Installers who wire offices and data rooms need a shielded patch panel: the fixed point in a rack where 24 screened four-pair cables end and patch cords begin. They wire it once, often in a shallow wall cabinet, holding the panel in one hand while they drive the rack screws. After that, staff change cords for years from the front, with the rack running. Each port must be labelled, and an unused one closed against dust. Each cable's screen must be earthed, and a tug on a cable must not reach its wires. The wiring must be reachable later without tools once the panel is out of the rack.

| Need | Target or limit |
|---|---|
| Volume | 20,000 a year |
| Factory cost | 45 euros at most |
| Rack | 19 inch, 1U, IEC 60297: face 482.6 x 43.7 mm, M6 holes on 465.1 x 31.75 mm, 450 mm between posts |
| Depth behind the front face | 115 mm at most |
| Mass | 1.85 kg at most |
| Sockets | 24, for RJ45 plugs to IEC 60603-7-51 |
| Transmission | Cat.6A to 500 MHz, within both the TIA-568 and ISO/IEC 11801 connector limits |
| Power over the cables | 57 V; 0.5 A a conductor in all ports at once, with contacts rated for 1 A |
| Cables | 6 to 8.5 mm; conductors 22 to 26 AWG, 0.9 to 1.6 mm over insulation |
| Wiring tool | LSA punch-down, up to 150 N |
| Pull on any one cord or cable | 50 N |
| Cable screen and port shell to earth post | 100 milliohms at most; post takes an M4 ring lug |
| Closing a port | by hand, 5 N at most to open, no loose part |
| Surroundings | indoors, -10 to +60 °C; plastics that hold contacts rated V-0 |

The designer's answer:

**Twenty-four ports in one rack unit**

The rack fixes the face, so width is the first budget. A shielded RJ45 jack comes out 16.4 mm over its shell. I set the ports at 16.8 mm, which leaves 0.4 mm between shells. That makes three banks of eight, 141.4 mm apart, in a body 442 mm wide that passes the 450 mm between the posts.

The cost aim decides how the ports are built. Twenty-four separate screened modules would each need their own small board and rear housing. One long board for all ports would be more than 400 mm long, and a single bad joint would hold up 24 ports. I take three identical boards, 138 x 63 mm, each with eight jacks and eight punch-down blocks, soldered in one pass and tested before they go in. One board, one front frame and one set of moulds then serve every bank.

Each block has eight ways at 3.5 mm and is 30 mm long. Laid across the port it would cover nearly two pitches, so it runs front to back. Two four-way blocks side by side would save depth, but they take 13 of the 16.8 mm. The 3.8 mm left must pass four pairs, and one pair of 1.6 mm wires is already 3.2 mm across. A single block 6.5 mm wide leaves 10.3 mm beside it. Front to back I then have the jack to 18 mm, the block to 48, the screen clamps at 72 and the cable ties at about 93. That fits the depth limit.

**Sheet metal, and where the metal must be bare**

The chassis is folded steel, 1.5 mm, zinc-plated and powder-coated: face, floor, top flange and side walls in one blank. Steel is cheap, spot-welds and takes threads, and at 20,000 a year a blanking die pays. The mass limit rules out 1.5 mm for every sheet. With all three in 1.5 mm the panel would weigh about 1.94 kg, so the cover is 1.0 and the earth tray 1.2.

The cable screens need bare metal. I could fold their shelf out of the chassis, but then a strip as wide as the body must be masked from the paint. A separate zinc-plated tray is bare all over. Its foot lies on the floor, clamped under eighteen 10 mm standoffs, and its shelf rises level with the boards' underside. The boards' rear screws therefore go straight into the shelf and bond each board to earth.

One clamp holds two cables, which halves the clamps, screws and threads. At 0.1 Nm its M3 screw pulls 0.1 / (0.2 x 0.003) = 167 N, or 83 N a cable. I estimate that the clamp folds at about 0.16 Nm, so it may only be nipped up. A screwdriver easily gives more, so the clamp must be made stiffer before release.

Behind the clamps the shelf ends in 24 T-shaped fingers on an apron that falls 30 degrees. A tie round finger and jacket takes the pull. A pull straight down bends the finger more than one straight back: the cable bends over the finger's end and hangs behind it. Measured level, that end lies 5.5 mm behind the neck's root, and the middle of an 8.5 mm cable 4.25 mm further: 50 N x 9.75 mm = 487 Nmm. A neck 4 mm wide would take 508 MPa, and mild steel yields at about 200. So the necks are 10 x 1.2 mm and take 203 MPa, or 205 with the direct pull. Their surface then just yields, but they fold only at about 720 Nmm. The heads are 12.4 mm wide. That leaves 1.6 mm between the two behind a clamp, and a shoulder of 1.2 mm on each side to hold the tie.

The cover's front edge slides 6.5 mm under the top flange, and two knurled screws hold its slope on tabs of the side walls. No tool is needed.

**The punch tool's blow**

The tool pushes with 150 N, and the front way sits only 21 mm behind the face, close behind the jacks. I put four standoffs per bank at 22 mm, between the blocks, so that every block has one 8.4 mm to its side. Two more stand at 42 mm. I estimate that the board's front edge still sinks 0.4 mm. The jacks have 0.5 mm above the window's lower edge.

The contacts in the block are flat forks of phosphor bronze, 3.8 mm wide. Square to the wire they would not fit a 3.5 mm pitch; turned 45 degrees they take 3.0 mm.

**Eight springs behind a plug**

The plug's body ends 5.89 mm ahead of its latch catch, and its nose up to 2.34 mm further. The jack stops the body 6.2 mm behind the shoulders. The nose would hit that wall, so the wall has a window 6.4 mm wide, and the springs' arches rise behind the nose.

Cat.6A decides the springs' shape. Eight equal springs at 1.02 mm would add to the plug's own crosstalk. I arch neighbours at 11.5, 8 and 6.1 mm, so that the pairs couple against the plug's, and leave the rest to small copper plates in a four-layer board. The tails stand in three rows, because in one row only 0.38 mm of plastic would part the holes. A moulded carrier holds them and closes the jack's rear.

The jack's screen is spring brass, 0.2 mm, with two fingers that wipe the plug and two leaves that press on a bare lip of the chassis. Its four soldered legs take the cord's pull. The legs are staggered from side to side, because neighbouring shells' legs stand 0.6 mm apart between centres and their holes are 1.3 mm. A 50 N pull at the latch, about 12 mm up, tips the jack forward and puts about 35 N on the rearmost leg: 35 / (1 x 0.2) = 175 MPa, where spring brass yields above 400.

Jack, carrier and block are moulded in V-0 grades: glass-filled PBT for the first two, polycarbonate for the block. One-ounce copper on all four layers serves the power. At an estimated 57 milliohms for the longest path, 0.5 A gives 14 mW, at most 2.7 W over 192 paths.

**Closing a port**

A loose plug is ruled out. A shutter inside the port has nowhere to fold, since the plug fills all but 0.3 mm of the opening's width. So each port gets an outside flap of clear polycarbonate, hinged at its lower edge in the white ABS frame. Two beads on spring arms click behind ridges of the frame. It opens 130 degrees and stops with its tip 1.2 mm above the panel's lower edge. Hanging straight down, it would reach 2 mm below that edge, over the next unit. Label strips lie above and below the ports, with their ends under lips of the frame, and hide the slits of its snap hooks.

Screws, studs, standoffs, washers and thumb screws are bought. The round earth nut is turned.

**Putting it together**

Press the studs into the floor and the earth stud into the tray, lay the tray in and screw down the standoffs. Stitch the springs into their carriers, push these into the jacks and close the shells. Press the forks into the blocks, then solder and test the boards. Slide each board forward until its jacks stand in the window, and screw it down. Snap in the frames with their flaps and strips. Fit the clamps, the cover, and last the earth washers and nut.

**Check against the brief**

The changes asked for above and below are still missing from the model that follows, and it can't be released without them.

- Volume: the processes suit it, but 20,000 x 24 = 480,000 jacks a year, and the moulds' cavities and the stitching rate are still to be worked out. Of the metal and plastic parts made for it, only the earth nut is turned.
- Cost: not costed; parts, tooling and labour have to be totalled against the 45 euros. Three common boards and frames, paired clamps and folded steel serve it.
- Rack: met; face and holes to the standard, body 442 mm.
- Depth: met, about 102 mm, at the earth nut.
- Mass: met, 1.68 kg.
- Sockets: 24, met on size; the opening narrows from 12 x 6.95 mm at the mouth to 11.86 x 6.81 at the stop, for a plug of 11.68 x 6.6. Wear and fatigue of springs and flaps over years of cord changes are still to be worked out and tested.
- Transmission: I expect to miss the ISO limit at 500 MHz by about 2.7 dB. The springs and the board's copper plates must change so that the pairs couple nearer the plug's blades; how has to be worked out and measured, and it may cost a small extra circuit in each jack. The TIA limit is to be tested; I estimate only 0.2 to 0.3 dB in hand, so no Cat.6A mark is printed before samples pass.
- Power: to be tested; I expect the boards to warm by about 7 K at 0.5 A, and by 27 K with 1 A in every path. The 0.38 mm between neighbouring springs holds 57 V; the boards' copper isn't in the model yet and must be spaced for it.
- Cables: met on size; notches are 11 mm wide.
- Conductors: to be tested; a 1.6 mm wire must squeeze between ribs 0.8 mm apart, and on 22 AWG the fork's edge yields locally.
- Punch force: to be tested, with at most 0.1 mm in hand at the front edge, less the paint on the window; that is too little, so the window's lower edge must be cut lower.
- Pull: to be tested; 50 N straight down gives the cable's finger 205 MPa, just at the yield of about 200, so it may keep a slight bend, though it folds only at about 1.5 times that pull. The tray needs a steel of higher yield. The tie must also stay behind shoulders of only 1.2 mm. The cord's is to be tested at the solder joints.
- Earth resistance: to be tested; the leaves press with only about 0.4 N each. The post is an M4 stud and takes the lug.
- Closing a port: nothing loose, met; the force is to be tested, estimated at 2 to 3 N. An open flap's hinge bears only about 6 N at the tab, and a knock can exceed that. This stays open: its pins and their pockets must be strengthened.
- Surroundings: V-0 met for jack, carrier and block. The temperature range is to be tested.

design.py (build123d, millimetres) builds the pieces and their assembly, and ends with product, the parts list, where each made piece names the folder of its shop programs. Its other words: bodies: what moves as one, the first standing still; joins: how the copies of a body hold; joints: a tree, each at 0 in the pose drawn; holds_by: the pair that keeps a setting, or hand, or load; flexible: thin and springy; stops: copies that meet at the end of a range; plucks: bent aside at the tip; order: each copy with the way it comes from, and how far; show: about six seconds of the product at work; stands: false if it is held, hung or bolted down; mounted: what a wall, door or bench holds; set: formed after fitting; yearly: how many are made in a year; spec: the ratings, loads, sizes and flows of such a product; tools: tool points with their payload.

FILE: design.py
"""Shielded 24-port Cat.6A patch panel, 19 inch, 1U."""
from math import cos, radians, sin, tan

from build123d import *


# Ports
BANK_PITCH, PORT_PITCH = 141.4, 16.8
BANKS = [-BANK_PITCH, 0, BANK_PITCH]
BANK_PORTS = [(k - 3.5) * PORT_PITCH for k in range(8)]
PORTS = [bank + x for bank in BANKS for x in BANK_PORTS]
ROW_W = 8 * PORT_PITCH
CABLE_SHIFT, CABLE_PAIR = -2.5, 14  # cables run beside their blocks, two to a clamp
CLAMPS = [(a + b) / 2 + CABLE_SHIFT for a, b in zip(PORTS[::2], PORTS[1::2])]
BEND_R, DRAFT = 1, 0.5
M3, M3_CLEAR, M4 = 3, 3.4, 4

# Chassis: the face is a 19 inch 1U panel to IEC 60297
PANEL_W, PANEL_H, PANEL_R, CHASSIS_T = 482.6, 43.7, 2.5, 1.5
MID = PANEL_H / 2
RACK_HOLES, RACK_SLOT = (465.1, 31.75), (11, 7)
FOLD = BEND_R + CHASSIS_T
FLANGE_X, FLANGE_D, FLANGE_R = 214.5, 10.5, 2
RELIEF_W, RELIEF_D = 1.5, 0.5  # bend reliefs beside the ears
FLOOR_D = 62
WALL_X, WALL_D = 219.5, 76.5
WALL_SLIT, WALL_TOP = 4.3, 40.4  # the slit parts wall and ear in the flat
TIE_W, TIE_Z, TIE_Y = 9.5, 26.5, CHASSIS_T + 0.04  # a tab folded in from each wall and spot-welded to the face
WINDOW_W, WINDOW_Z = ROW_W + 1, 13.8
LIP_W, LIP_Z, LIP_D = ROW_W - 2.6, 29.5, 6
TAB_W, TAB_FROM = 10.5, 14
TAB_COLLAR_H = 1.3

# Cover; profiles of sheet are given by their middle line, as (y, z)
COVER_T, COVER_X, COVER_Z = 1, 221, 41.5
COVER_FRONT, COVER_KNEE, COVER_D, COVER_FALL = CHASSIS_T + 0.3, 41, 79, 20
ROOF_X, TUCK_X, TUCK_Y = 220.3, FLANGE_X + 0.5, 4
KNEE_RELIEF = (218.5, 39.8, 44)  # from x, between two y
SKIRT_Z, NOTCH_W, NOTCH_TOP = 13.2, 11, 22.2
THUMB_X, THUMB_S, THUMB_SLOT = 213, 32, (6, 3.6)
ROOF = Plane(Pos(0, COVER_KNEE, COVER_Z) * Rot(-COVER_FALL, 0, 0))


def on_roof(s, n):
    """(y, z) of the point s down the cover's slope and n above its middle."""
    point = ROOF.from_local_coords((0, s, n))
    return point.Y, point.Z


def roof_run(y, n):
    """How far down the slope the level n reaches y."""
    return (y - COVER_KNEE - n * sin(radians(COVER_FALL))) / cos(radians(COVER_FALL))


SEAM = -COVER_T / 2 - 0.15
COVER_LINE = [(COVER_FRONT, COVER_Z), (COVER_KNEE, COVER_Z), on_roof(roof_run(COVER_D, 0), 0), (COVER_D, SKIRT_Z)]
COVER_SIDE_TOP = COVER_Z - COVER_T / 2 - BEND_R
COVER_SIDE = [(KNEE_RELIEF[1], COVER_SIDE_TOP), on_roof(roof_run(KNEE_RELIEF[2], SEAM), SEAM),
              on_roof(roof_run(COVER_D - 1.2, SEAM), SEAM), (COVER_D - 0.7, 26), (COVER_D - 0.7, 7), (63, 0.5),
              (COVER_FRONT, 0.5), (COVER_FRONT, COVER_SIDE_TOP)]

TAB_N = -COVER_T / 2 - FOLD  # where the screw tab leaves the side wall
TAB_TO = roof_run(WALL_D, TAB_N)
CHASSIS_LINE = [(FLANGE_D, PANEL_H - CHASSIS_T / 2), (CHASSIS_T / 2, PANEL_H - CHASSIS_T / 2),
                (CHASSIS_T / 2, CHASSIS_T / 2), (FLOOR_D, CHASSIS_T / 2)]
WALL = [(WALL_SLIT, FOLD), (WALL_SLIT, WALL_TOP), (14, WALL_TOP), (18, 22.5), (48.5, 22.5),
        on_roof(TAB_FROM, TAB_N), on_roof(TAB_TO, TAB_N), (WALL_D, 7.5), (FLOOR_D, FOLD)]

# Earth tray
TRAY_T, TRAY_X, STANDOFF_H, STANDOFF_AF = 1.2, 216.8, 10, 5.5
SHELF_Z = CHASSIS_T + TRAY_T + STANDOFF_H
FOOT_Y, RISER_Y = 17, 53.6  # the standoffs clamp this foot to the floor
SHELF_WIDE, SHELF_KNEE, SHELF_FALL = 78, 83.5, 30
SHELF_EDGE, NECK_END, FINGER_END = 8.5, 12.5, 14.5
NECK_W, FINGER_W, FINGER_R = 10, 12.4, 0.5  # wide necks, for a cable that is pulled straight down
LOBE_X, LOBE_END = 207, 15.5
EARTH_AT, CLAMP_Y = (213, 9.3), 72
COLLAR_H = 1.2  # with the sheet, as much thread as a nut has
APRON = Plane(Pos(0, SHELF_KNEE, SHELF_Z - TRAY_T / 2) * Rot(-SHELF_FALL, 0, 0))
TRAY_LINE = [(FOOT_Y, CHASSIS_T + TRAY_T / 2), (RISER_Y, CHASSIS_T + TRAY_T / 2), (RISER_Y, SHELF_Z - TRAY_T / 2),
             (SHELF_KNEE, SHELF_Z - TRAY_T / 2)]
FINGER = [(-NECK_W / 2, SHELF_EDGE), (-NECK_W / 2, NECK_END), (-FINGER_W / 2, NECK_END), (-FINGER_W / 2, FINGER_END)]
FINGER += [(-x, s) for x, s in FINGER[::-1]]
TIE_EDGE = [(-WALL_X, SHELF_EDGE), *[(clamp + side * CABLE_PAIR / 2 + x, s) for clamp in CLAMPS for side in (-1, 1) for x, s in FINGER],
            (LOBE_X, SHELF_EDGE), (LOBE_X, LOBE_END), (WALL_X, LOBE_END)]

# Screen clamp, drawn empty; two cables of 6 to 8.5 lift it by 2.9 to 6 on its screw
CLAMP_T, CLAMP_W, CLAMP_RADII = 1.5, 10, [2.8, 1, 1, 2.8]
CLAMP_LINE = [(-13.2, 0.7), (-8, 5.6), (-4.1, CLAMP_T / 2), (4.1, CLAMP_T / 2), (8, 5.6), (13.2, 0.7)]

# Board
BOARD_W, BOARD_FRONT, BOARD_REAR, BOARD_T = 138, 2, 65, 1.6
BOARD_TOP = SHELF_Z + BOARD_T
FRONT_POSTS = [(k * PORT_PITCH, 22) for k in (-3, -1, 1, 3)]  # they take the punch tool's blow on the front ways
POSTS = FRONT_POSTS + [(k * PORT_PITCH, 42) for k in (-3, 3)]
EDGE_SCREWS = [(k * PORT_PITCH + CABLE_SHIFT, 61) for k in (-2, 2)]  # between two cables
STUDS = [(bank + x, y) for bank in BANKS for x, y in POSTS]
COLLARS = [(bank + x, y) for bank in BANKS for x, y in EDGE_SCREWS] + [(x, CLAMP_Y) for x in CLAMPS]
EDGE_HOLE, PEG_HOLE, LEG_HOLE, TAIL_HOLE, FORK_HOLE = 4, 2.6, 1.3, 0.9, 1.2  # the first allows for the tray's bends

# Jack: the opening is an RJ45 socket to IEC 60603-7-51, latch upward
JACK_Y = 0.4  # jacks and blocks are drawn from the shield's face, which stands this far behind the frame
JACK_W, JACK_H, JACK_FRONT, JACK_REAR = 15.9, 14.4, 0.25, 17.5
SILL, PLUG_STOP, SHOULDER = 2.8, 8, 1.8
PLUG_W, PLUG_H, LATCH_W, LATCH_H, KEY_W, KEY_H = 12, 6.95, 6.3, 8.5, 4.1, 10.6
PORT = [(PLUG_W / 2, SILL), (PLUG_W / 2, SILL + PLUG_H), (LATCH_W / 2, SILL + PLUG_H), (LATCH_W / 2, SILL + LATCH_H),
        (KEY_W / 2, SILL + LATCH_H), (KEY_W / 2, SILL + KEY_H)]
PORT += [(-x, z) for x, z in PORT[::-1]]
LATCH_ROOM, LATCH_ROOM_Z = (6.6, 4), 9.5
NOSE_ROOM_Z = 5.8  # a window in the stop: an RJ45 plug's nose stands up to 2.34 ahead of its body on the latch's side
PEG_D, PEG_L, PEG_X, PEG_Y = 2.4, 3.6, 5.9, 7  # they enter the board before the tails do
TROUGH_W, WIPER_ROOM = 8.8, (13.4, 3.4)
BACK_ROOM = (9.2, 13.5)
COMB_REAR, COMB_FROM = 8.9, 3.5  # a ramp's top stays above 3.9 here, so it never leaves its slot
COMB_SLOT, COMB_LEAD = 0.7, 4.5  # the slots narrow by this angle to 0.56
CORE_W, CORE_X, CORE_Z = 2.5, 5.65, 11  # open to the top, under the shield's leaves
REAR_CORE, REAR_CORE_AT = (1.2, 10.2), (6.25, 8.1)

# Contact carrier: its keys wedge in two grooves of the body, and its wall closes the jack's rear
CARRIER_W, CARRIER_H, CARRIER_Y, CARRIER_WALL = 9, 1.8, 12.1, (1, 13.4)
KEYS, KEY_Z, KEY_PLAY = (11.2, CARRIER_H / 2), CARRIER_H / 2, 0.05

# Jack contacts, 1.02 apart; pin 1 lies at +x. Each springs by itself, and presses on a plug's blade with 1.0 to 1.7 N.
# Neighbours arch at different heights, so that the pairs couple against the plug's crosstalk
CONTACT_PITCH, CONTACT_W, CONTACT_T, CONTACT_R = 1.02, 0.46, 0.5, 1
PINS = [(3.5 - k) * CONTACT_PITCH for k in range(8)]
BLADE_AT, RAMP_RISE = (7.35, 4), 18  # where the blade bears, on the middle line
TIP, NOSE_Y, KNEE_Y = (3.7, 2.3), 4.7, 10.8  # the arches rise behind the plug's nose
ARCHES = {"Long": (13.2, 11.5, 85, 10), "Middle": (14.6, 8, 75, 0), "Short": (16, 6.1, RAMP_RISE, 0)}  # row, height, fall and lean
LEAN_Z = 4  # a post leans back from here
KINDS = ["Long", "Middle", "Long", "Short", "Long", "Short", "Middle", "Short"]
TAILS = [(x, ARCHES[kind][0]) for x, kind in zip(PINS, KINDS)]
ARCH_W, ARCH_RUN = 0.64, 2.2  # wider where it bends most
PRELOADS = {"Long": 4.5, "Middle": 1.8, "Short": 1.8}  # sprung against the comb by so many degrees
TAIL_L, TAIL_BARB_W = 2.8, 0.8
TAIL = [(0.1, -TAIL_L), (CONTACT_W / 2, 0.4 - TAIL_L), (CONTACT_W / 2, KEY_Z), (ARCH_W / 2, KEY_Z), (TAIL_BARB_W / 2, CARRIER_H - 0.4),
        (ARCH_W / 2, CARRIER_H - 0.4), (ARCH_W / 2, CARRIER_H)]
TAIL += [(-x, z) for x, z in TAIL[::-1]]

# Jack shield
SHIELD_T, SHIELD_R, SHIELD_X, SHIELD_Z, SHIELD_FOOT = 0.2, 0.2, 8.1, 14.55, 0.1
SHIELD_REAR, SHIELD_TOP_W, SHIELD_SIDE_H = JACK_REAR + 0.15, 15.2, 14
WIPER_Z, WIPER_W, SLIT, WIPER_ROOT = 6, 2.4, 0.3, 7.4  # spring fingers that press on the plug's screen, with 1 N
WIPER_LINE = [(WIPER_ROOT, SHIELD_T / 2), (6.1, SHIELD_T / 2), (5.76, 3.6), (6, 4.3)]
LEAF_W, LEAF_ROOT, LEAF_FREE = 2, 12, 3.5  # two leaves in the top, sprung by so many degrees against the chassis's lip
LEAF_LINE = [(LEAF_ROOT, SHIELD_Z), (LEAF_ROOT - 0.5, SHIELD_Z), (4, LIP_Z - BOARD_TOP - SHIELD_T / 2), (2.4, SHIELD_Z - 0.4)]
LEGS, LEG_W = [(-SHIELD_X, 3.2), (SHIELD_X, 5.3), (-SHIELD_X, 9.4), (SHIELD_X, 11.6)], 1  # they take a cord's pull
CLAW_W, CLAW_Z, SIDE_CLAW, TOP_CLAW = 2.4, 2.2, 3.2, 1.6

# Punch-down block for LSA tools, wires of 22 to 26 AWG and 0.9 to 1.6 over the insulation
BLOCK_W, BLOCK_L, BLOCK_H, BLOCK_Y, BLOCK_FLOOR = 6.5, 30, 11, 33, 0.6
WAY_PITCH, GROOVE_D, GROOVE_Z, TOOTH_CHAMFER = 3.5, 0.8, 1, 0.7
WAYS = [(k - 3.5) * WAY_PITCH for k in range(8)]
WIRE_SLOT, WIRE_Z = 1.6, 7.4
RIB_X, RIB_GAP, RIB_LEAD = 1.9, 0.8, 0.6  # thin ribs grip a wire that is laid in, above the fork's tips
POCKET = (4, 1.3)  # room for the fork's arms to spread and twist
SEAT, SEAT_TOP, SEAT_HOLE = (3.9, 0.55), 1.4, 1  # holds the fork's base
FORK_T, FORK_W, FORK_TIP_W, FORK_TOP, FORK_TURN = 0.45, 3.8, 2.2, 9.6, 45
FORK_SLOT, FORK_ROOT, FORK_EYE = 0.36, 2.1, 0.7  # each arm springs 0.2 to 0.3 aside, with 4 to 7 N
FORK_TAIL_W, FORK_TAIL_L, FORK_BARB_W = 0.9, 2.8, 1.2  # the barbs bite into the seat's hole
FORK = [(FORK_TAIL_W / 2 - 0.2, -FORK_TAIL_L), (FORK_TAIL_W / 2, 0.6 - FORK_TAIL_L), (FORK_TAIL_W / 2, 0), (FORK_BARB_W / 2, BLOCK_FLOOR / 2),
        (FORK_BARB_W / 2, BLOCK_FLOOR), (FORK_W / 2, BLOCK_FLOOR), (FORK_W / 2, FORK_ROOT), (FORK_TIP_W / 2, FORK_TOP),
        (FORK_TIP_W / 2 - 0.2, FORK_TOP), (FORK_SLOT / 2, FORK_TOP - 0.9), (FORK_SLOT / 2, FORK_ROOT)]
FORK += [(-x, z) for x, z in FORK[::-1]]

# Bank frame and its strips
FRAME_W, FRAME_H, FRAME_T, FRAME_R, FRAME_EDGE_R = BANK_PITCH - 0.2, 36.3, 2, 2, 1.2
OPENING = (15.9, 28.2)
LABEL_Z, LABEL_H, LABEL_DEPTH, NAIL_NOTCH = 13, 6.4, 0.9, (5, 1.4)
LABEL_TUCK, LABEL_GAP = 0.8, 0.5
STRIP, CARD_T, FILM_T = (ROW_W + 2 * LABEL_TUCK - 0.4, LABEL_H - 0.3), 0.15, 0.25
HOOK_X, HOOK_Z, HOOK_W, HOOK_T, HOOK_BEAM = 42, 13.6, 4, 1.2, 18
BARB, BARB_Y, HOOK_L, BEAM_SLOT = 0.7, CHASSIS_T + 0.25, 3.5, 1
CATCH_SLOT, CATCH_Z = (HOOK_W + 0.6, HOOK_T + BARB + 0.2), HOOK_Z - BARB / 2

# Dust flap, drawn about its pivot
PIVOT_Y, PIVOT_Z, FLAP_SWING = -0.7, 14.4, 130
FLAP_W, FLAP_T, FLAP_FROM, FLAP_TOP = PORT_PITCH - 0.6, 1.3, 2.4, 13.3
TONGUE_W, PLAY = 8, 0.1
PIN_L, PIN_MOUTH = 1.2, 1.2  # the pins snap into their pockets
GRIP_Y, GRIP_TOP = -FRAME_T - PIVOT_Y, 16.5
GRIP = [(GRIP_Y, FLAP_TOP), (GRIP_Y, FLAP_TOP + 1.1), (GRIP_Y - 0.8, GRIP_TOP), (GRIP_Y - 0.8 - FLAP_T, GRIP_TOP),
        (GRIP_Y - FLAP_T, FLAP_TOP + 0.9), (GRIP_Y - FLAP_T, FLAP_TOP)]
ARROW, ARROW_H = [(0, 4), (2.3, 7), (1, 7), (1, 10.8), (-1, 10.8), (-1, 7), (-2.3, 7)], 0.2
# Shut, a bead on each of two spring arms lies behind a ridge of the frame; 2 to 3 N at the grip pull them over it
ARM_ROOT, ARM_H, ARM_SLIT, BEAD_X, BEAD_Z, BEAD_L = 2.2, 1, 0.5, 7, 13.1, 1
RIDGE, RIDGE_W = [(-FRAME_T, 0), (-FRAME_T, -0.1), (-1.5, -0.4), (-0.8, 0)], 4.4
RIDGES = [(k - 4) * PORT_PITCH for k in range(9)]

# Thumb screw and earth nut
HEAD_D, HEAD_H, NECK_D, NECK_H, THUMB_L, FLUTES = 10, 5.5, 7, 3.5, 8, 30
NUT_D, NUT_H, NUT_CHAMFER = 9.5, 11, 0.6
EARTH_STUD_L, WASHER_T, WAVE_T = 15, 0.8, 0.5  # M4, for the ring lug of the rack's earth lead

UP = (Align.CENTER, Align.CENTER, Align.MIN)
DOWN = (Align.CENTER, Align.CENTER, Align.MAX)
STAND = (Align.CENTER, Align.MIN)


def front(y):
    """The upright plane at y that faces the front."""
    return Plane.XZ.offset(-y)


def rear(y):
    """The upright plane at y that faces the rear; its x runs to the left."""
    return Plane((0, y, 0), x_dir=(-1, 0, 0), z_dir=(0, 1, 0))


def bent(line, thickness, radius):
    """Section of a sheet about its middle line, with one inside radius or one for each corner."""
    radii = radius if isinstance(radius, list) else [radius] * (len(line) - 2)
    with BuildSketch() as section:
        with BuildLine():
            if radii:
                FilletPolyline(line, radius=[r + thickness / 2 for r in radii])
            else:
                Line(*line)
        trace(line_width=thickness)
    return section.sketch


def make_chassis():
    half = CHASSIS_T / 2
    tab_level = -COVER_T / 2 - half
    with BuildPart() as chassis:
        # Side wall with its tie and its screw tab, and the other one
        with BuildSketch(front(WALL_SLIT)):
            add(bent([(FLANGE_X, half), (WALL_X - half, half), (WALL_X - half, FOLD + 1)], CHASSIS_T, BEND_R))
        extrude(amount=FLOOR_D - WALL_SLIT, dir=(0, 1, 0))
        with BuildSketch(Plane.YZ.offset(WALL_X)):
            Polygon(WALL, align=None)
        extrude(amount=-CHASSIS_T)
        with BuildSketch(Plane.XY.offset(TIE_Z)):
            add(bent([(WALL_X - half, WALL_SLIT), (WALL_X - half, TIE_Y + half), (WALL_X - TIE_W, TIE_Y + half)], CHASSIS_T, BEND_R))
        extrude(amount=WALL_TOP - TIE_Z)
        with BuildSketch(Plane(ROOF.location * front(TAB_FROM).location)):
            add(bent([(WALL_X - half, TAB_N - 1), (WALL_X - half, tab_level), (WALL_X - TAB_W, tab_level)], CHASSIS_T, BEND_R))
        extrude(amount=TAB_TO - TAB_FROM, dir=ROOF.y_dir)
        with Locations(ROOF.location * Pos(THUMB_X, THUMB_S, -COVER_T / 2)):
            Cylinder((M3 + CHASSIS_T) / 2, CHASSIS_T + TAB_COLLAR_H, align=DOWN)
            Cylinder(M3 / 2, CHASSIS_T + TAB_COLLAR_H, align=DOWN, mode=Mode.SUBTRACT)
        mirror(about=Plane.YZ)
        # Top flange, face and floor
        with BuildSketch(Plane.YZ):
            add(bent(CHASSIS_LINE, CHASSIS_T, BEND_R))
        extrude(amount=FLANGE_X, both=True)
        fillet(chassis.edges().filter_by(Axis.Z).group_by(Axis.Z)[-1], FLANGE_R)
        # Ears
        with BuildSketch(rear(0)), Locations((0, MID)):
            RectangleRounded(PANEL_W, PANEL_H, PANEL_R)
            with GridLocations(*RACK_HOLES, 2, 2):
                SlotOverall(*RACK_SLOT, mode=Mode.SUBTRACT)
            with GridLocations(0, PANEL_H, 1, 2):
                Rectangle(2 * (FLANGE_X + RELIEF_W), 2 * (FOLD + RELIEF_D), mode=Mode.SUBTRACT)
        extrude(amount=CHASSIS_T)
        # Windows, and slots for the frames' hooks
        with BuildSketch(rear(0)), Locations([(bank, 0) for bank in BANKS]):
            with Locations((0, WINDOW_Z)):
                Rectangle(WINDOW_W, LIP_Z + FOLD + RELIEF_D - WINDOW_Z, align=STAND)
            with Locations((0, MID)), GridLocations(2 * HOOK_X, 2 * CATCH_Z, 2, 2):
                Rectangle(*CATCH_SLOT)
        extrude(amount=CHASSIS_T, mode=Mode.SUBTRACT)
        # Lips over the jacks
        with BuildSketch([Plane.YZ.offset(bank) for bank in BANKS]):
            add(bent([(half, LIP_Z + FOLD + RELIEF_D), (half, LIP_Z + half), (LIP_D, LIP_Z + half)], CHASSIS_T, BEND_R))
        extrude(amount=LIP_W / 2, both=True)
        with Locations(STUDS):  # for the studs
            Cylinder(M3 / 2, CHASSIS_T, align=UP, mode=Mode.SUBTRACT)
    return chassis.part

def make_cover():
    middle = COVER_X - COVER_T / 2
    relief_x, relief_from, relief_to = KNEE_RELIEF
    with BuildPart() as cover:
        # Half of the top, slope and skirt
        with BuildSketch(Plane.YZ):
            add(bent(COVER_LINE, COVER_T, BEND_R))
        extrude(amount=ROOF_X)
        with BuildSketch(Plane.XY.offset(COVER_Z)):
            with Locations((relief_x, 0)):
                Rectangle(ROOF_X - relief_x, relief_to, align=Align.MIN)
            Rectangle(TUCK_X, TUCK_Y, align=Align.MIN)
        extrude(amount=3 * COVER_T, both=True, mode=Mode.SUBTRACT)
        with BuildSketch(ROOF), Locations((THUMB_X, THUMB_S)):
            SlotOverall(*THUMB_SLOT, rotation=90)
        extrude(amount=COVER_T, both=True, mode=Mode.SUBTRACT)
        # Side
        with BuildSketch(front(COVER_FRONT)):
            add(bent([(relief_x, COVER_Z), (middle, COVER_Z), (middle, COVER_SIDE_TOP - 1)], COVER_T, BEND_R))
        extrude(amount=relief_from - COVER_FRONT, dir=(0, 1, 0))
        with BuildSketch(Plane.YZ.offset(COVER_X)):
            Polygon(COVER_SIDE, align=None)
        extrude(amount=-COVER_T)
        mirror(about=Plane.YZ)
        # Cable notches
        with BuildSketch(front(COVER_D)), Locations([(x + CABLE_SHIFT, SKIRT_Z) for x in PORTS]):
            SlotOverall(2 * (NOTCH_TOP - SKIRT_Z), NOTCH_W, rotation=90)
        extrude(amount=COVER_T, both=True, mode=Mode.SUBTRACT)
    return cover.part

def make_earth_tray():
    apron_from = 2
    with BuildPart() as tray:
        # Foot, riser and shelf, which widens behind the side walls
        with BuildSketch(Plane.YZ):
            add(bent([*TRAY_LINE, tuple(APRON.from_local_coords((0, apron_from)))[1:]], TRAY_T, BEND_R))
        extrude(amount=WALL_X, both=True)
        with Locations((-WALL_X, 0), (WALL_X, 0)):
            Box(2 * (WALL_X - TRAY_X), 2 * SHELF_WIDE, 2 * SHELF_Z + 1, mode=Mode.SUBTRACT)
        # Sloping apron with the tie fingers and the earth stud's lobe
        with BuildSketch(APRON) as apron:
            Polygon([*TIE_EDGE, (WALL_X, apron_from), (-WALL_X, apron_from)], align=None)
            fillet([v for v in apron.vertices() if v.Y > apron_from + 1], FINGER_R)
            with Locations(EARTH_AT):
                Circle(M4 / 2, mode=Mode.SUBTRACT)
        extrude(amount=TRAY_T / 2, both=True)
        # Tapped collars under the shelf, and stud holes in the foot
        with Locations([(x, y, SHELF_Z) for x, y in COLLARS]):
            Cylinder((M3 + TRAY_T) / 2, TRAY_T + COLLAR_H, align=DOWN)
            Cylinder(M3 / 2, TRAY_T + COLLAR_H, align=DOWN, mode=Mode.SUBTRACT)
        with Locations([(x, y, CHASSIS_T) for x, y in STUDS]):
            Cylinder(M3_CLEAR / 2, TRAY_T, align=UP, mode=Mode.SUBTRACT)
    return tray.part


def make_screen_clamp():
    with BuildPart() as clamp:
        with BuildSketch(Plane.XZ):
            add(bent(CLAMP_LINE, CLAMP_T, CLAMP_RADII))
        extrude(amount=CLAMP_W / 2, both=True)
        Hole(M3_CLEAR / 2)
    return clamp.part


def make_board():
    with BuildPart() as board:
        with BuildSketch():
            with Locations((0, BOARD_FRONT)):
                Rectangle(BOARD_W, BOARD_REAR - BOARD_FRONT, align=STAND)
            holes = {M3_CLEAR: POSTS, EDGE_HOLE: EDGE_SCREWS}
            for d, places in ((PEG_HOLE, [(-PEG_X, PEG_Y), (PEG_X, PEG_Y)]), (LEG_HOLE, LEGS), (TAIL_HOLE, TAILS),
                              (FORK_HOLE, [(0, BLOCK_Y + y) for y in WAYS])):
                holes[d] = [(port + x, JACK_Y + y) for port in BANK_PORTS for x, y in places]
            for d, places in holes.items():
                with Locations(places):
                    Circle(d / 2, mode=Mode.SUBTRACT)
        extrude(amount=BOARD_T)
    return board.part


def latch_room():
    with BuildPart() as room:
        with BuildSketch(front(JACK_REAR)), Locations((0, LATCH_ROOM_Z)):
            Rectangle(*LATCH_ROOM, align=STAND)
        extrude(amount=JACK_REAR - SHOULDER, taper=DRAFT)
    return room.part


def make_jack_body():
    with BuildPart() as jack:
        for plane, length in (front(PEG_Y), PEG_Y - JACK_FRONT), (rear(PEG_Y), JACK_REAR - PEG_Y):
            with BuildSketch(plane):
                Rectangle(JACK_W, JACK_H, align=STAND)
            extrude(amount=length, taper=DRAFT)
        with Locations((-PEG_X, PEG_Y, 1), (PEG_X, PEG_Y, 1)):
            Cylinder(PEG_D / 2, PEG_L + 1, align=DOWN)
        chamfer(jack.edges().group_by(Axis.Z)[0], 0.4)
        # From the front: plug cavity with keyway, contact trough, room for the wipers, coring
        with BuildSketch(rear(JACK_FRONT)):
            Polygon(PORT, align=None)
            Rectangle(TROUGH_W, 2 * SILL + 1)
            with Locations((0, WIPER_Z)):
                Rectangle(*WIPER_ROOM)
            with Locations((-CORE_X, CORE_Z), (CORE_X, CORE_Z)):
                Rectangle(CORE_W, JACK_H - CORE_Z + 1, align=STAND)
        extrude(amount=PLUG_STOP - JACK_FRONT, taper=DRAFT, mode=Mode.SUBTRACT)
        # From the rear: the latch's room behind its shoulders, the window for the plug's nose, the arches' room, coring, and the carrier's grooves
        add(latch_room(), mode=Mode.SUBTRACT)
        with BuildSketch(front(JACK_REAR)), Locations((0, NOSE_ROOM_Z)):
            Rectangle(LATCH_ROOM[0], SILL + PLUG_H - NOSE_ROOM_Z, align=STAND)
        extrude(amount=JACK_REAR - PLUG_STOP, taper=DRAFT, mode=Mode.SUBTRACT)
        with BuildSketch(front(JACK_REAR)):
            Rectangle(BACK_ROOM[0], 2 * BACK_ROOM[1])
            with Locations([(side * REAR_CORE_AT[0], REAR_CORE_AT[1]) for side in (-1, 1)]):
                Rectangle(*REAR_CORE)
        extrude(amount=JACK_REAR - COMB_REAR, taper=DRAFT, mode=Mode.SUBTRACT)
        with BuildSketch(front(JACK_REAR)), Locations((0, KEY_Z + KEYS[1] / 2)):
            Rectangle(KEYS[0] + KEY_PLAY, KEYS[1] + KEY_PLAY)
        extrude(amount=JACK_REAR - CARRIER_Y, taper=DRAFT, mode=Mode.SUBTRACT)
        # Comb; the ramps bear on the ends of its slots
        with BuildSketch(front(COMB_REAR)):
            Rectangle(TROUGH_W - 0.2, COMB_FROM, align=STAND)
        extrude(amount=COMB_REAR - PLUG_STOP, mode=Mode.SUBTRACT)
        with BuildSketch(front(COMB_REAR)), GridLocations(CONTACT_PITCH, 0, len(PINS), 1):
            Rectangle(COMB_SLOT, on_ramp(COMB_REAR)[1] + CONTACT_T / 2 / cos(radians(RAMP_RISE)), align=STAND)
        extrude(amount=COMB_REAR - PLUG_STOP, taper=COMB_LEAD, mode=Mode.SUBTRACT)
    return jack.part


def on_ramp(y):
    return y, BLADE_AT[1] + (y - BLADE_AT[0]) * tan(radians(RAMP_RISE))


def arch_line(kind):
    """Up from the carrier and across the arch's top."""
    row, top, fall, lean = ARCHES[kind]
    post = [(row, CARRIER_H), (row, LEAN_Z)] if lean else [(row, CARRIER_H)]
    return [*post, (row + (top - LEAN_Z) * tan(radians(lean)), top), (KNEE_Y + (top - on_ramp(KNEE_Y)[1]) / tan(radians(fall)), top)]


def contact_line(kind):
    """Over the arch, down to the ramp that the plug's blade presses, and nose."""
    _, _, fall, _ = ARCHES[kind]
    return arch_line(kind) + [on_ramp(KNEE_Y)] * (fall != RAMP_RISE) + [on_ramp(NOSE_Y), TIP]


def make_contact(kind):
    row, top, fall, _ = ARCHES[kind]
    line, arch = contact_line(kind), arch_line(kind)
    arch.append((arch[-1][0] - ARCH_RUN * cos(radians(fall)), top - ARCH_RUN * sin(radians(fall))))
    with BuildPart() as contact:
        with BuildSketch(front(row)):
            Polygon(TAIL, align=None)
        extrude(amount=CONTACT_T / 2, both=True)
        for middle, width in (line, CONTACT_W), (arch, ARCH_W):
            with BuildSketch(Plane.YZ):
                add(bent(middle, CONTACT_T, CONTACT_R))
            extrude(amount=width / 2, both=True)
    return contact.part


def make_short_contact():
    return make_contact("Short")


def make_middle_contact():
    return make_contact("Middle")


def make_long_contact():
    return make_contact("Long")


def make_contact_carrier():
    wall_t, wall_h = CARRIER_WALL
    with BuildPart() as carrier:
        with BuildSketch(front(JACK_REAR)):
            Rectangle(CARRIER_W, CARRIER_H, align=STAND)
            with Locations((0, KEY_Z)):
                Rectangle(*KEYS, align=STAND)
        extrude(amount=JACK_REAR - CARRIER_Y)
        with BuildSketch(Plane.XY.offset(CARRIER_H)), Locations((0, JACK_REAR - wall_t / 2)):
            Rectangle(CARRIER_W, wall_t)
        extrude(amount=wall_h - CARRIER_H, taper=DRAFT)
        # Stepped holes, into which the contacts are stitched down to their shoulders
        for z, width in (0, CONTACT_W), (KEY_Z, ARCH_W):
            with Locations([(x, y, z) for x, y in TAILS]):
                Box(width, CONTACT_T, CARRIER_H, align=UP, mode=Mode.SUBTRACT)
    return carrier.part


def claw_line(wall, length, closed):
    """A claw at the shield's rear edge: folded behind the jack, or still straight."""
    if closed:
        return [(wall, JACK_REAR - 1), (wall, SHIELD_REAR), (wall - length, SHIELD_REAR)]
    return [(wall, JACK_REAR - 1), (wall, SHIELD_REAR + length - 0.43 * (SHIELD_R + SHIELD_T / 2))]


def make_jack_shield(closed=True):
    skin, fold = SHIELD_T / 2, SHIELD_R + SHIELD_T
    with BuildPart() as shield:
        # Half of the face and top, one side, its wiper, leaf and claw
        with BuildSketch(Plane.YZ):
            add(bent([(skin, SHIELD_FOOT), (skin, SHIELD_Z), (JACK_REAR - fold, SHIELD_Z)], SHIELD_T, SHIELD_R))
        extrude(amount=SHIELD_TOP_W / 2)
        with BuildSketch(Plane.XY.offset(SHIELD_FOOT)):
            add(bent([(WIPER_ROOT, skin), (SHIELD_X, skin), (SHIELD_X, JACK_REAR - fold)], SHIELD_T, SHIELD_R))
        extrude(amount=SHIELD_SIDE_H - SHIELD_FOOT)
        with BuildSketch(front(skin)):
            Polygon(PORT, align=None)
            with Locations((0, WIPER_Z)):
                Rectangle(2 * WIPER_ROOT, WIPER_W + 2 * SLIT)
        extrude(amount=SHIELD_T, both=True, mode=Mode.SUBTRACT)
        with BuildSketch(Plane.XY.offset(WIPER_Z)):
            add(bent(WIPER_LINE, SHIELD_T, SHIELD_R))
        extrude(amount=WIPER_W / 2, both=True)
        with Locations((CORE_X, LEAF_ROOT, SHIELD_Z)):
            Box(LEAF_W + 2 * SLIT, LEAF_ROOT - LEAF_LINE[-1][0] + 2 * SLIT, 1, align=(Align.CENTER, Align.MAX, Align.CENTER), mode=Mode.SUBTRACT)
        with BuildSketch(Plane.YZ.offset(CORE_X)):
            add(bent(LEAF_LINE, SHIELD_T, SHIELD_R))
        extrude(amount=LEAF_W / 2, both=True)
        with BuildSketch(Plane.XY.offset(CLAW_Z)):
            add(bent(claw_line(SHIELD_X, SIDE_CLAW, closed), SHIELD_T, SHIELD_R))
        extrude(amount=CLAW_W / 2, both=True)
        mirror(about=Plane.YZ)
        with BuildSketch(Plane.YZ):
            add(bent([(y, z) for z, y in claw_line(SHIELD_Z, TOP_CLAW, closed)], SHIELD_T, SHIELD_R))
        extrude(amount=CLAW_W / 2, both=True)
        with Locations([(x, y, SHIELD_FOOT) for x, y in LEGS]):
            Box(SHIELD_T, LEG_W, TAIL_L + SHIELD_FOOT, align=DOWN)
    return shield.part


def make_block():
    top = Plane.XY.offset(BLOCK_H).rotated((180, 0, 0))
    lean = 2 * (BLOCK_H - SEAT_TOP) * tan(radians(DRAFT))
    gap = [(RIB_GAP / 2, WIRE_Z), (RIB_GAP / 2, BLOCK_H - RIB_LEAD), (WIRE_SLOT / 2, BLOCK_H)]
    with BuildPart() as block:
        with BuildSketch():
            Rectangle(BLOCK_W, BLOCK_L)
        extrude(amount=BLOCK_H, taper=DRAFT)
        chamfer(block.edges().group_by(Axis.Z)[-1], TOOTH_CHAMFER)
        # Wire slots, which run on down the sides as grooves; two pairs of ribs stay standing in each
        with BuildSketch(Plane.YZ), Locations([(y, 0) for y in WAYS]):
            Polygon(gap + [(-y, z) for y, z in gap[::-1]], align=None)
        extrude(amount=BLOCK_W, both=True, mode=Mode.SUBTRACT)
        with BuildSketch(top), Locations([(0, y) for y in WAYS]):
            Rectangle(2 * RIB_X, WIRE_SLOT)
        extrude(amount=BLOCK_H - WIRE_Z, taper=DRAFT, mode=Mode.SUBTRACT)
        with BuildSketch(top), Locations([(x, y) for x in (-BLOCK_W / 2, BLOCK_W / 2) for y in WAYS]):
            Rectangle(2 * GROOVE_D, WIRE_SLOT)
        extrude(amount=BLOCK_H - GROOVE_Z, taper=DRAFT, mode=Mode.SUBTRACT)
        # Pockets and seats that hold the forks aslant
        with BuildSketch(top), Locations([(0, y) for y in WAYS]):
            SlotOverall(POCKET[0] + lean, POCKET[1] + lean, rotation=-FORK_TURN)
        extrude(amount=BLOCK_H - SEAT_TOP, taper=DRAFT, mode=Mode.SUBTRACT)
        with Locations([(0, y, BLOCK_FLOOR) for y in WAYS]):
            Box(*SEAT, SEAT_TOP - BLOCK_FLOOR, rotation=(0, 0, FORK_TURN), align=UP, mode=Mode.SUBTRACT)
            Hole(SEAT_HOLE / 2)
    return block.part


def make_fork_contact():
    with BuildPart() as fork:
        with BuildSketch(Plane.XZ):
            Polygon(FORK, align=None)
            with Locations((0, FORK_ROOT)):
                Circle(FORK_EYE / 2, mode=Mode.SUBTRACT)
        extrude(amount=FORK_T / 2, both=True)
    return fork.part

def make_frame():
    swing, reach = radians(FLAP_SWING), FLAP_T / 2 + PLAY
    floor = LABEL_DEPTH - FRAME_T

    def on_stop(v):  # the open flap's tongue lies on this slope
        return -(FLAP_T / 2 * cos(swing) + (v + FLAP_T / 2 * sin(swing)) * tan(swing)) + PIVOT_Y, PIVOT_Z + v

    with BuildPart() as frame:
        with BuildSketch(front(0)), Locations((0, MID)):
            RectangleRounded(FRAME_W, FRAME_H, FRAME_R)
        extrude(amount=FRAME_T)
        fillet(frame.edges().group_by(Axis.Y)[0], FRAME_EDGE_R)
        # Port opening; windows under the label lips; slits beside the hooks' beams
        with BuildSketch(front(0)):
            with Locations((0, OPENING[0])):
                Rectangle(ROW_W, OPENING[1] - OPENING[0], align=STAND)
            with Locations((0, MID)), GridLocations(2 * HOOK_X, 2 * HOOK_Z, 2, 2), GridLocations(0, HOOK_T + BEAM_SLOT, 1, 2):
                Rectangle(HOOK_BEAM, BEAM_SLOT)
        extrude(amount=FRAME_T, mode=Mode.SUBTRACT)
        with BuildSketch(front(0)), Locations((0, MID)), GridLocations(ROW_W + LABEL_TUCK, 2 * LABEL_Z, 2, 2):
            Rectangle(LABEL_TUCK, LABEL_H)
        extrude(amount=LABEL_GAP - floor, mode=Mode.SUBTRACT)
        # Recesses for the strips, with a notch for a fingernail
        with BuildSketch(front(floor)), Locations((0, MID)):
            with GridLocations(0, 2 * LABEL_Z, 1, 2):
                Rectangle(ROW_W, LABEL_H)
            with Locations((0, LABEL_Z + LABEL_H / 2)):
                SlotOverall(*NAIL_NOTCH)
        extrude(amount=LABEL_DEPTH, mode=Mode.SUBTRACT)
        # Seats for the flaps: a slot for each tongue, pin pockets with a narrow mouth at the rear, and the ridges
        with BuildSketch([Plane.YZ.offset(x) for x in BANK_PORTS]):
            Polygon((0, OPENING[0]), (0, PIVOT_Z - reach), on_stop(-reach), on_stop(-3), (on_stop(-3)[0], OPENING[0]), align=None)
        extrude(amount=TONGUE_W / 2 + 2 * PLAY, both=True, mode=Mode.SUBTRACT)
        with BuildSketch([Plane.YZ.offset(x) for x in BANK_PORTS]), Locations((PIVOT_Y, PIVOT_Z)):
            Circle(reach)
            Rectangle(-PIVOT_Y, PIN_MOUTH, align=(Align.MIN, Align.CENTER))
        extrude(amount=TONGUE_W / 2 + PIN_L + 2 * PLAY, both=True, mode=Mode.SUBTRACT)
        with BuildSketch([Plane.YZ.offset(x) for x in RIDGES]), Locations((0, OPENING[1])):
            Polygon(RIDGE, align=None)
        extrude(amount=RIDGE_W / 2, both=True)
        # Snap hooks
        hook = [(0, -HOOK_T / 2), (HOOK_L, -HOOK_T / 2), (HOOK_L, HOOK_T / 2 - 0.2), (BARB_Y + 0.2, HOOK_T / 2 + BARB),
                (BARB_Y, HOOK_T / 2 + BARB), (BARB_Y, HOOK_T / 2), (0, HOOK_T / 2)]
        with BuildSketch(Plane.YZ.offset(-HOOK_X), Plane.YZ.offset(HOOK_X)):
            for side in -1, 1:
                Polygon([(y, MID + side * (HOOK_Z + z)) for y, z in hook], align=None)
        extrude(amount=HOOK_W / 2, both=True)
    return frame.part


def make_strip(thickness):
    """Bowed to go in, it springs flat with its ends under the frame's lips."""
    with BuildPart() as strip:
        Box(*STRIP, thickness, align=UP)
    return strip.part


def make_label_card():
    return make_strip(CARD_T)


def make_label_film():
    return make_strip(FILM_T)


def make_dust_flap():
    skin = FLAP_T / 2
    with BuildPart() as flap:
        with BuildSketch(Plane.XZ):
            with Locations((0, FLAP_FROM)):
                RectangleRounded(FLAP_W, FLAP_TOP - FLAP_FROM, 0.6, align=STAND)
            Rectangle(TONGUE_W, FLAP_FROM, align=STAND)
            with Locations((0, FLAP_TOP - ARM_H - ARM_SLIT / 2)), GridLocations(FLAP_W, 0, 2, 1):
                SlotOverall(FLAP_W - 2 * ARM_ROOT, ARM_SLIT, mode=Mode.SUBTRACT)
        extrude(amount=skin, both=True)
        Cylinder(skin, TONGUE_W + 2 * PIN_L, rotation=(0, 90, 0))
        with Locations((-BEAD_X, 0, BEAD_Z), (BEAD_X, 0, BEAD_Z)):
            Cylinder(skin, BEAD_L, rotation=(0, 90, 0))
        # Finger grip on its neck, and the arrow
        with Locations((0, 0, FLAP_TOP)):
            Box(2 * ARM_ROOT, FLAP_T - GRIP_Y, FLAP_T, align=(Align.CENTER, Align.MAX, Align.MAX))
        with BuildSketch(Plane.YZ):
            Polygon(GRIP, align=None)
        extrude(amount=TONGUE_W / 2, both=True)
        with BuildSketch(front(-skin)):
            Polygon(ARROW, align=None)
        extrude(amount=ARROW_H)
    return flap.part


def make_earth_nut():
    with BuildPart() as nut:
        Cylinder(NUT_D / 2, NUT_H, align=UP)
        chamfer(nut.edges().filter_by(GeomType.CIRCLE), NUT_CHAMFER)
        Hole(M4 / 2)
    return nut.part


def cross_recess(top, span):
    with BuildPart() as recess:
        with BuildSketch(Plane.XY.offset(top)):
            Rectangle(span, span / 4)
            Rectangle(span / 4, span)
        extrude(amount=-span / 2)
    return recess.part

def make_thumb_screw():
    with BuildPart() as screw:
        with Locations((0, 0, NECK_H)):
            Cylinder(HEAD_D / 2, HEAD_H, align=UP)
        chamfer(screw.edges().filter_by(GeomType.CIRCLE), 0.9)
        with BuildSketch(), PolarLocations(HEAD_D / 2, FLUTES, start_angle=180 / FLUTES):
            Rectangle(0.4, 0.4, rotation=45)
        extrude(amount=NECK_H + HEAD_H, mode=Mode.SUBTRACT)
        add(cross_recess(NECK_H + HEAD_H, 4.5), mode=Mode.SUBTRACT)
        Cylinder(NECK_D / 2, NECK_H, align=UP)
        Cylinder(M3 / 2, THUMB_L, align=DOWN)
        chamfer(screw.edges().group_by(Axis.Z)[0], 0.3)
    return screw.part


def make_pan_screw(length):
    with BuildPart() as screw:
        Cylinder(2.8, 2.4, align=UP)
        fillet(screw.edges().group_by(Axis.Z)[-1], 1.3)
        add(cross_recess(2.4, 2.8), mode=Mode.SUBTRACT)
        Cylinder(M3 / 2, length, align=DOWN)
    return screw.part


def make_stud(d, length):
    with BuildPart() as stud:
        Cylinder(d / 2, length, align=UP)
        chamfer(stud.edges().group_by(Axis.Z)[-1], 0.12 * d)
    return stud.part


def make_standoff():
    with BuildPart() as standoff:
        Cylinder(0.59 * STANDOFF_AF, STANDOFF_H, align=UP)
        chamfer(standoff.edges().filter_by(GeomType.CIRCLE), 0.08 * STANDOFF_AF)
        with BuildSketch():
            RegularPolygon(STANDOFF_AF / 2, 6, major_radius=False, rotation=30)
        extrude(amount=STANDOFF_H, mode=Mode.INTERSECT)
        Hole(M3 / 2)
    return standoff.part


def make_washer(thickness):
    with BuildPart() as washer:
        Cylinder(9 / 2, thickness, align=UP)
        Hole(4.3 / 2)
    return washer.part


if __name__ == "__main__":
    board, frame, card, film, flap = make_board(), make_frame(), make_label_card(), make_label_film(), make_dust_flap()
    jack, carrier, shield, block = make_jack_body(), make_contact_carrier(), make_jack_shield(), make_block()
    short, middle, long, fork = make_short_contact(), make_middle_contact(), make_long_contact(), make_fork_contact()
    clamp, stud, standoff, thumb_screw = make_screen_clamp(), make_stud(M3, 6), make_standoff(), make_thumb_screw()
    board_screw, clamp_screw = make_pan_screw(6), make_pan_screw(12)
    ports = [Pos(x, JACK_Y, BOARD_TOP) for x in PORTS]
    pins = {kind: [port * Pos(x) for port in ports for x, its in zip(PINS, KINDS) if its == kind] for kind in ARCHES}
    posts = [Pos(x, y) for x, y in STUDS]
    labels = [Pos(bank, LABEL_DEPTH - FRAME_T, MID + z) * Rot(90, 0, 0) for bank in BANKS for z in (LABEL_Z, -LABEL_Z)]
    earth = APRON.location * Pos(*EARTH_AT, TRAY_T / 2)
    assembly = Compound(children=[
        Location() * make_chassis(),  # Chassis-1
        Location() * make_earth_tray(),  # Earth tray-1
        Location() * make_cover(),  # Cover-1
        *[Pos(bank) * frame for bank in BANKS],  # Frame
        *[place * card for place in labels],  # Label card
        *[place * Pos(0, 0, CARD_T) * film for place in labels],  # Label film
        *[Pos(x, PIVOT_Y, PIVOT_Z) * flap for x in PORTS],  # Dust flap
        *[Pos(bank, 0, SHELF_Z) * board for bank in BANKS],  # Board
        *[port * jack for port in ports],  # Jack body
        *[port * shield for port in ports],  # Jack shield
        *[port * carrier for port in ports],  # Contact carrier
        *[pin * short for pin in pins["Short"]],  # Short contact
        *[pin * middle for pin in pins["Middle"]],  # Middle contact
        *[pin * long for pin in pins["Long"]],  # Long contact
        *[port * Pos(0, BLOCK_Y) * block for port in ports],  # Block
        *[port * Pos(0, BLOCK_Y + y) * Rot(0, 0, FORK_TURN) * fork for port in ports for y in WAYS],  # Fork contact
        *[Pos(x, CLAMP_Y, SHELF_Z) * clamp for x in CLAMPS],  # Screen clamp
        *[Pos(x, CLAMP_Y, SHELF_Z + CLAMP_T) * clamp_screw for x in CLAMPS],  # Clamp screw
        *[post * stud for post in posts],  # Stud
        *[post * Pos(0, 0, CHASSIS_T + TRAY_T) * standoff for post in posts],  # Standoff
        *[Pos(bank + x, y, BOARD_TOP) * board_screw for bank in BANKS for x, y in POSTS + EDGE_SCREWS],  # Board screw
        *[ROOF.location * Pos(x, THUMB_S, COVER_T / 2) * thumb_screw for x in (-THUMB_X, THUMB_X)],  # Thumb screw
        earth * Pos(0, 0, -TRAY_T) * make_stud(M4, EARTH_STUD_L),  # Earth stud-1
        earth * make_washer(WASHER_T),  # Earth washer-1
        earth * Pos(0, 0, WASHER_T) * make_washer(WAVE_T),  # Wave washer-1
        earth * Pos(0, 0, WASHER_T + WAVE_T) * make_earth_nut(),  # Earth nut-1
    ])


def copies(name, count, group=0):
    """The names of one group of a piece's copies."""
    return [f"{name}-{group * count + k + 1}" for k in range(count)]


def thread(male, d, pitch, start, end):
    return {"male": male, "d": d, "pitch": pitch, "from": start, "to": end}


def contacts(port):
    return [copy for kind in ARCHES for copy in copies(f"{kind} contact", KINDS.count(kind), port)]


def port_joins(port):
    n, board = port + 1, f"Board-{port // 8 + 1}"
    forks = copies("Fork contact", 8, port)
    return [*[[part, f"Contact carrier-{n}", "press"] for part in [*contacts(port), f"Jack body-{n}"]],
            [f"Jack shield-{n}", f"Jack body-{n}", "stake"],  # three claws are folded behind it
            *[[fork, f"Block-{n}", "press"] for fork in forks],
            *[[part, board, "solder"] for part in [*contacts(port), *forks, f"Jack shield-{n}"]]]


def port_steps(port):
    n = port + 1
    return [{"group": f"insert {n}", "steps": [{"put": [f"Contact carrier-{n}"]}, {"put": contacts(port), "from": [0, 0, 1], "travel": 17}]},
            {"group": f"jack {n}", "steps": [{"put": [f"Jack body-{n}"]},
                                             {"put": [f"@insert {n}"], "from": [0, 1, 0], "travel": 18},
                                             {"put": [f"Jack shield-{n}"], "from": [0, -1, 0], "travel": 22}]},
            {"group": f"block {n}", "steps": [{"put": [f"Block-{n}"]}, {"put": copies("Fork contact", 8, port), "from": [0, 0, 1], "travel": 15}]}]


def bank_steps(bank):
    n, ports = bank + 1, range(8 * bank + 1, 8 * bank + 9)
    pivot = {"at": [0, PIVOT_Y, PIVOT_Z], "axis": [1, 0, 0], "angle": 30}
    return [{"group": f"board {n}", "steps": [{"put": [f"Board-{n}"]},
                                              {"put": [f"@jack {p}" for p in ports], "from": [0, 0, 1], "travel": 6},
                                              {"put": [f"@block {p}" for p in ports], "from": [0, 0, 1], "travel": 18}]},
            {"group": f"frame {n}", "steps": [{"put": [f"Frame-{n}"]},
                                              {"put": copies("Label card", 2, bank), "from": [0, -1, 0], "travel": 5},
                                              {"put": copies("Label film", 2, bank), "from": [0, -1, 0], "travel": 5},
                                              {"put": copies("Dust flap", 8, bank), "turn": pivot, "path": [[0, 1.4, 0], [0, 0, 2.4], [0, -15, 0]]}]}]


GREY, NICKEL = "#d5d7d2 paint", "nickel"
ROOF_UP, APRON_UP = list(ROOF.z_dir), list(APRON.z_dir)
product = {
    "name": "Shielded 24-port Cat.6A patch panel, 19 inch, 1U",
    "yearly": 20000,
    "pieces": {
        "Chassis": {"folder": "chassis", "material": "steel DC01", "finish": GREY},
        "Earth tray": {"folder": "earth_tray", "material": "steel DC01", "finish": "zinc steel"},
        "Cover": {"folder": "cover", "material": "steel DC01", "finish": GREY},
        "Frame": {"folder": "frame", "material": "ABS V0", "finish": "#e2e5e4 plastic"},
        "Label card": {"folder": "label_card", "material": "card", "finish": "white card", "flexible": True},
        "Label film": {"folder": "label_film", "material": "PET", "finish": "clear", "flexible": True},
        "Dust flap": {"folder": "dust_flap", "material": "PC", "finish": "clear"},
        "Board": {"folder": "board", "material": "FR4", "finish": "#b3201f plastic"},
        "Jack body": {"folder": "jack_body", "material": "PBT-GF30 V0", "finish": "black plastic"},
        "Jack shield": {"folder": "jack_shield", "material": "brass C260", "finish": NICKEL, "flexible": True, "set": True},  # spring temper
        "Contact carrier": {"folder": "contact_carrier", "material": "PBT-GF30 V0", "finish": "black plastic"},
        "Short contact": {"folder": "short_contact", "material": "phosphor bronze", "finish": "gold"},
        "Middle contact": {"folder": "middle_contact", "material": "phosphor bronze", "finish": "gold"},
        "Long contact": {"folder": "long_contact", "material": "phosphor bronze", "finish": "gold"},
        "Block": {"folder": "block", "material": "PC V0", "finish": "#eee5c8 plastic"},
        "Fork contact": {"folder": "fork_contact", "material": "phosphor bronze", "finish": "tin"},
        "Screen clamp": {"folder": "screen_clamp", "material": "steel DC01", "finish": NICKEL},
        "Earth nut": {"folder": "earth_nut", "material": "brass C360", "finish": NICKEL},
        "Clamp screw": {"bought": "ISO7045 M3x12"},
        "Board screw": {"bought": "ISO7045 M3x6"},
        "Stud": {"bought": "STUD M3x6"},
        "Earth stud": {"bought": "STUD M4x15"},
        "Earth washer": {"bought": "ISO7089 M4"},
        "Wave washer": {"bought": "DIN137 M4"},
        "Standoff": {"bought": "hexagon standoff M3 x 10, female-female, 5.5 across flats, brass", "material": "brass", "finish": "brass",
                     "grams": 1.76, "threads": [thread(False, M3, 0.5, [0, 0, z], [0, 0, STANDOFF_H / 2]) for z in (0, STANDOFF_H)]},
        "Thumb screw": {"bought": "case thumb screw M3 x 8, knurled head 10 x 9 with collar and cross recess", "material": "steel", "finish": NICKEL,
                        "grams": 4.7, "threads": [thread(True, M3, 0.5, [0, 0, 0], [0, 0, -THUMB_L])]},
    },
    "bodies": {"panel": ["Chassis-1"], **{f"flap {k + 1}": [f"Dust flap-{k + 1}"] for k in range(24)}},
    "joins": [*[[stud, "Chassis-1", "press"] for stud in copies("Stud", len(STUDS))], ["Earth stud-1", "Earth tray-1", "press"],
              *[[frame, "Chassis-1", "snap"] for frame in copies("Frame", 3)],
              # The strips have no barb: they are sprung under their lips
              *[[strip, f"Frame-{bank + 1}", "snap"] for bank in range(3) for strip in copies("Label card", 2, bank) + copies("Label film", 2, bank)],
              *[join for port in range(24) for join in port_joins(port)]],
    # The ridges hold a flap only when it is shut; open, it hangs on its stop
    "joints": [{"name": f"flap {k + 1}", "type": "hinge", "on": "panel", "moves": f"flap {k + 1}", "at": [x, PIVOT_Y, PIVOT_Z], "axis": [1, 0, 0],
                "range": [0, FLAP_SWING], "holds_by": [f"Dust flap-{k + 1}", f"Frame-{k // 8 + 1}"]} for k, x in enumerate(PORTS)],
    "plucks": [[f"Dust flap-{k + 1}", f"Frame-{k // 8 + 1}"] for k in range(24)],  # the ridges bend the arms aside at their tips
    "stops": [{"joint": f"flap {k + 1}", "at": end, "between": [f"Dust flap-{k + 1}", f"Frame-{k // 8 + 1}"]} for k in range(24) for end in (0, FLAP_SWING)],
    "order": [*[step for port in range(24) for step in port_steps(port)],
              *[step for bank in range(3) for step in bank_steps(bank)],
              {"group": "tray", "steps": [{"put": ["Earth tray-1"]}, {"put": ["Earth stud-1"], "from": list(-APRON.z_dir), "travel": 18}]},
              {"put": ["Chassis-1"]},
              {"put": copies("Stud", len(STUDS)), "from": [0, 0, -1], "travel": 8},
              {"put": ["@tray"], "path": [[0, 0, 5], [0, 70, 0]]},
              {"put": copies("Standoff", len(STUDS)), "from": [0, 0, 1], "travel": 40},
              {"put": [f"@board {bank + 1}" for bank in range(3)], "path": [[0, LIP_D, 0], [0, 0, 4], [0, 100, 0]]},
              {"put": copies("Board screw", 3 * len(POSTS + EDGE_SCREWS)), "from": [0, 0, 1], "travel": 40},
              *[{"put": [f"@frame {bank + 1}"], "from": [0, -1, 0], "travel": 12} for bank in range(3)],
              {"put": copies("Screen clamp", 12), "from": [0, 0, 1], "travel": 30},
              {"put": copies("Clamp screw", 12), "from": [0, 0, 1], "travel": 30},
              {"put": ["Cover-1"], "path": [[0, FLANGE_D - TUCK_Y + 0.5, 0], [0, 0, 50]]},  # set down, then slid under the flange
              {"put": copies("Thumb screw", 2), "from": ROOF_UP, "travel": 15},
              {"put": ["Earth washer-1"], "from": APRON_UP, "travel": 20},
              {"put": ["Wave washer-1"], "from": APRON_UP, "travel": 20},
              {"put": ["Earth nut-1"], "from": APRON_UP, "travel": 20}],
    "show": [*[{"move": {f"flap {8 * bank + k + 1}": FLAP_SWING for k in range(8)}, "seconds": 1.3} for bank in range(3)],
             {"move": {f"flap {k + 1}": 0 for k in range(24)}, "seconds": 2}],
    "stands": False,
    "mounted": ["Chassis-1"],
    "spec": {"mates": [["Chassis-1", "rack 19 1U"], ["Jack body-1", "RJ45 jack"]],
             "swap": {"pull": [0, -1, 0], "grip": "Chassis-1", "tools": True},
             "size": [PANEL_W, 105.7, PANEL_H], "grams": 1680,
             "volts": 57, "amps": {f"{kind} contact-1": 1 for kind in [*ARCHES, "Fork"]},  # their rating; power over Ethernet draws half of it
             "loads": [{"on": "Earth tray-1", "newtons": 50, "way": [0, 1, 0]},  # a pull on a cable
                       {"on": "Earth tray-1", "newtons": 50, "way": [0, 0, -1]},  # the cables' weight
                       {"on": "Jack body-12", "newtons": 50, "way": [0, -1, 0]},  # a pull on a cord
                       {"on": "Block-12", "newtons": 150, "way": [0, 0, -1],  # the punch tool, on the front way
                        "at": [PORTS[11], JACK_Y + BLOCK_Y + WAYS[0], BOARD_TOP + WIRE_Z]}]},
}
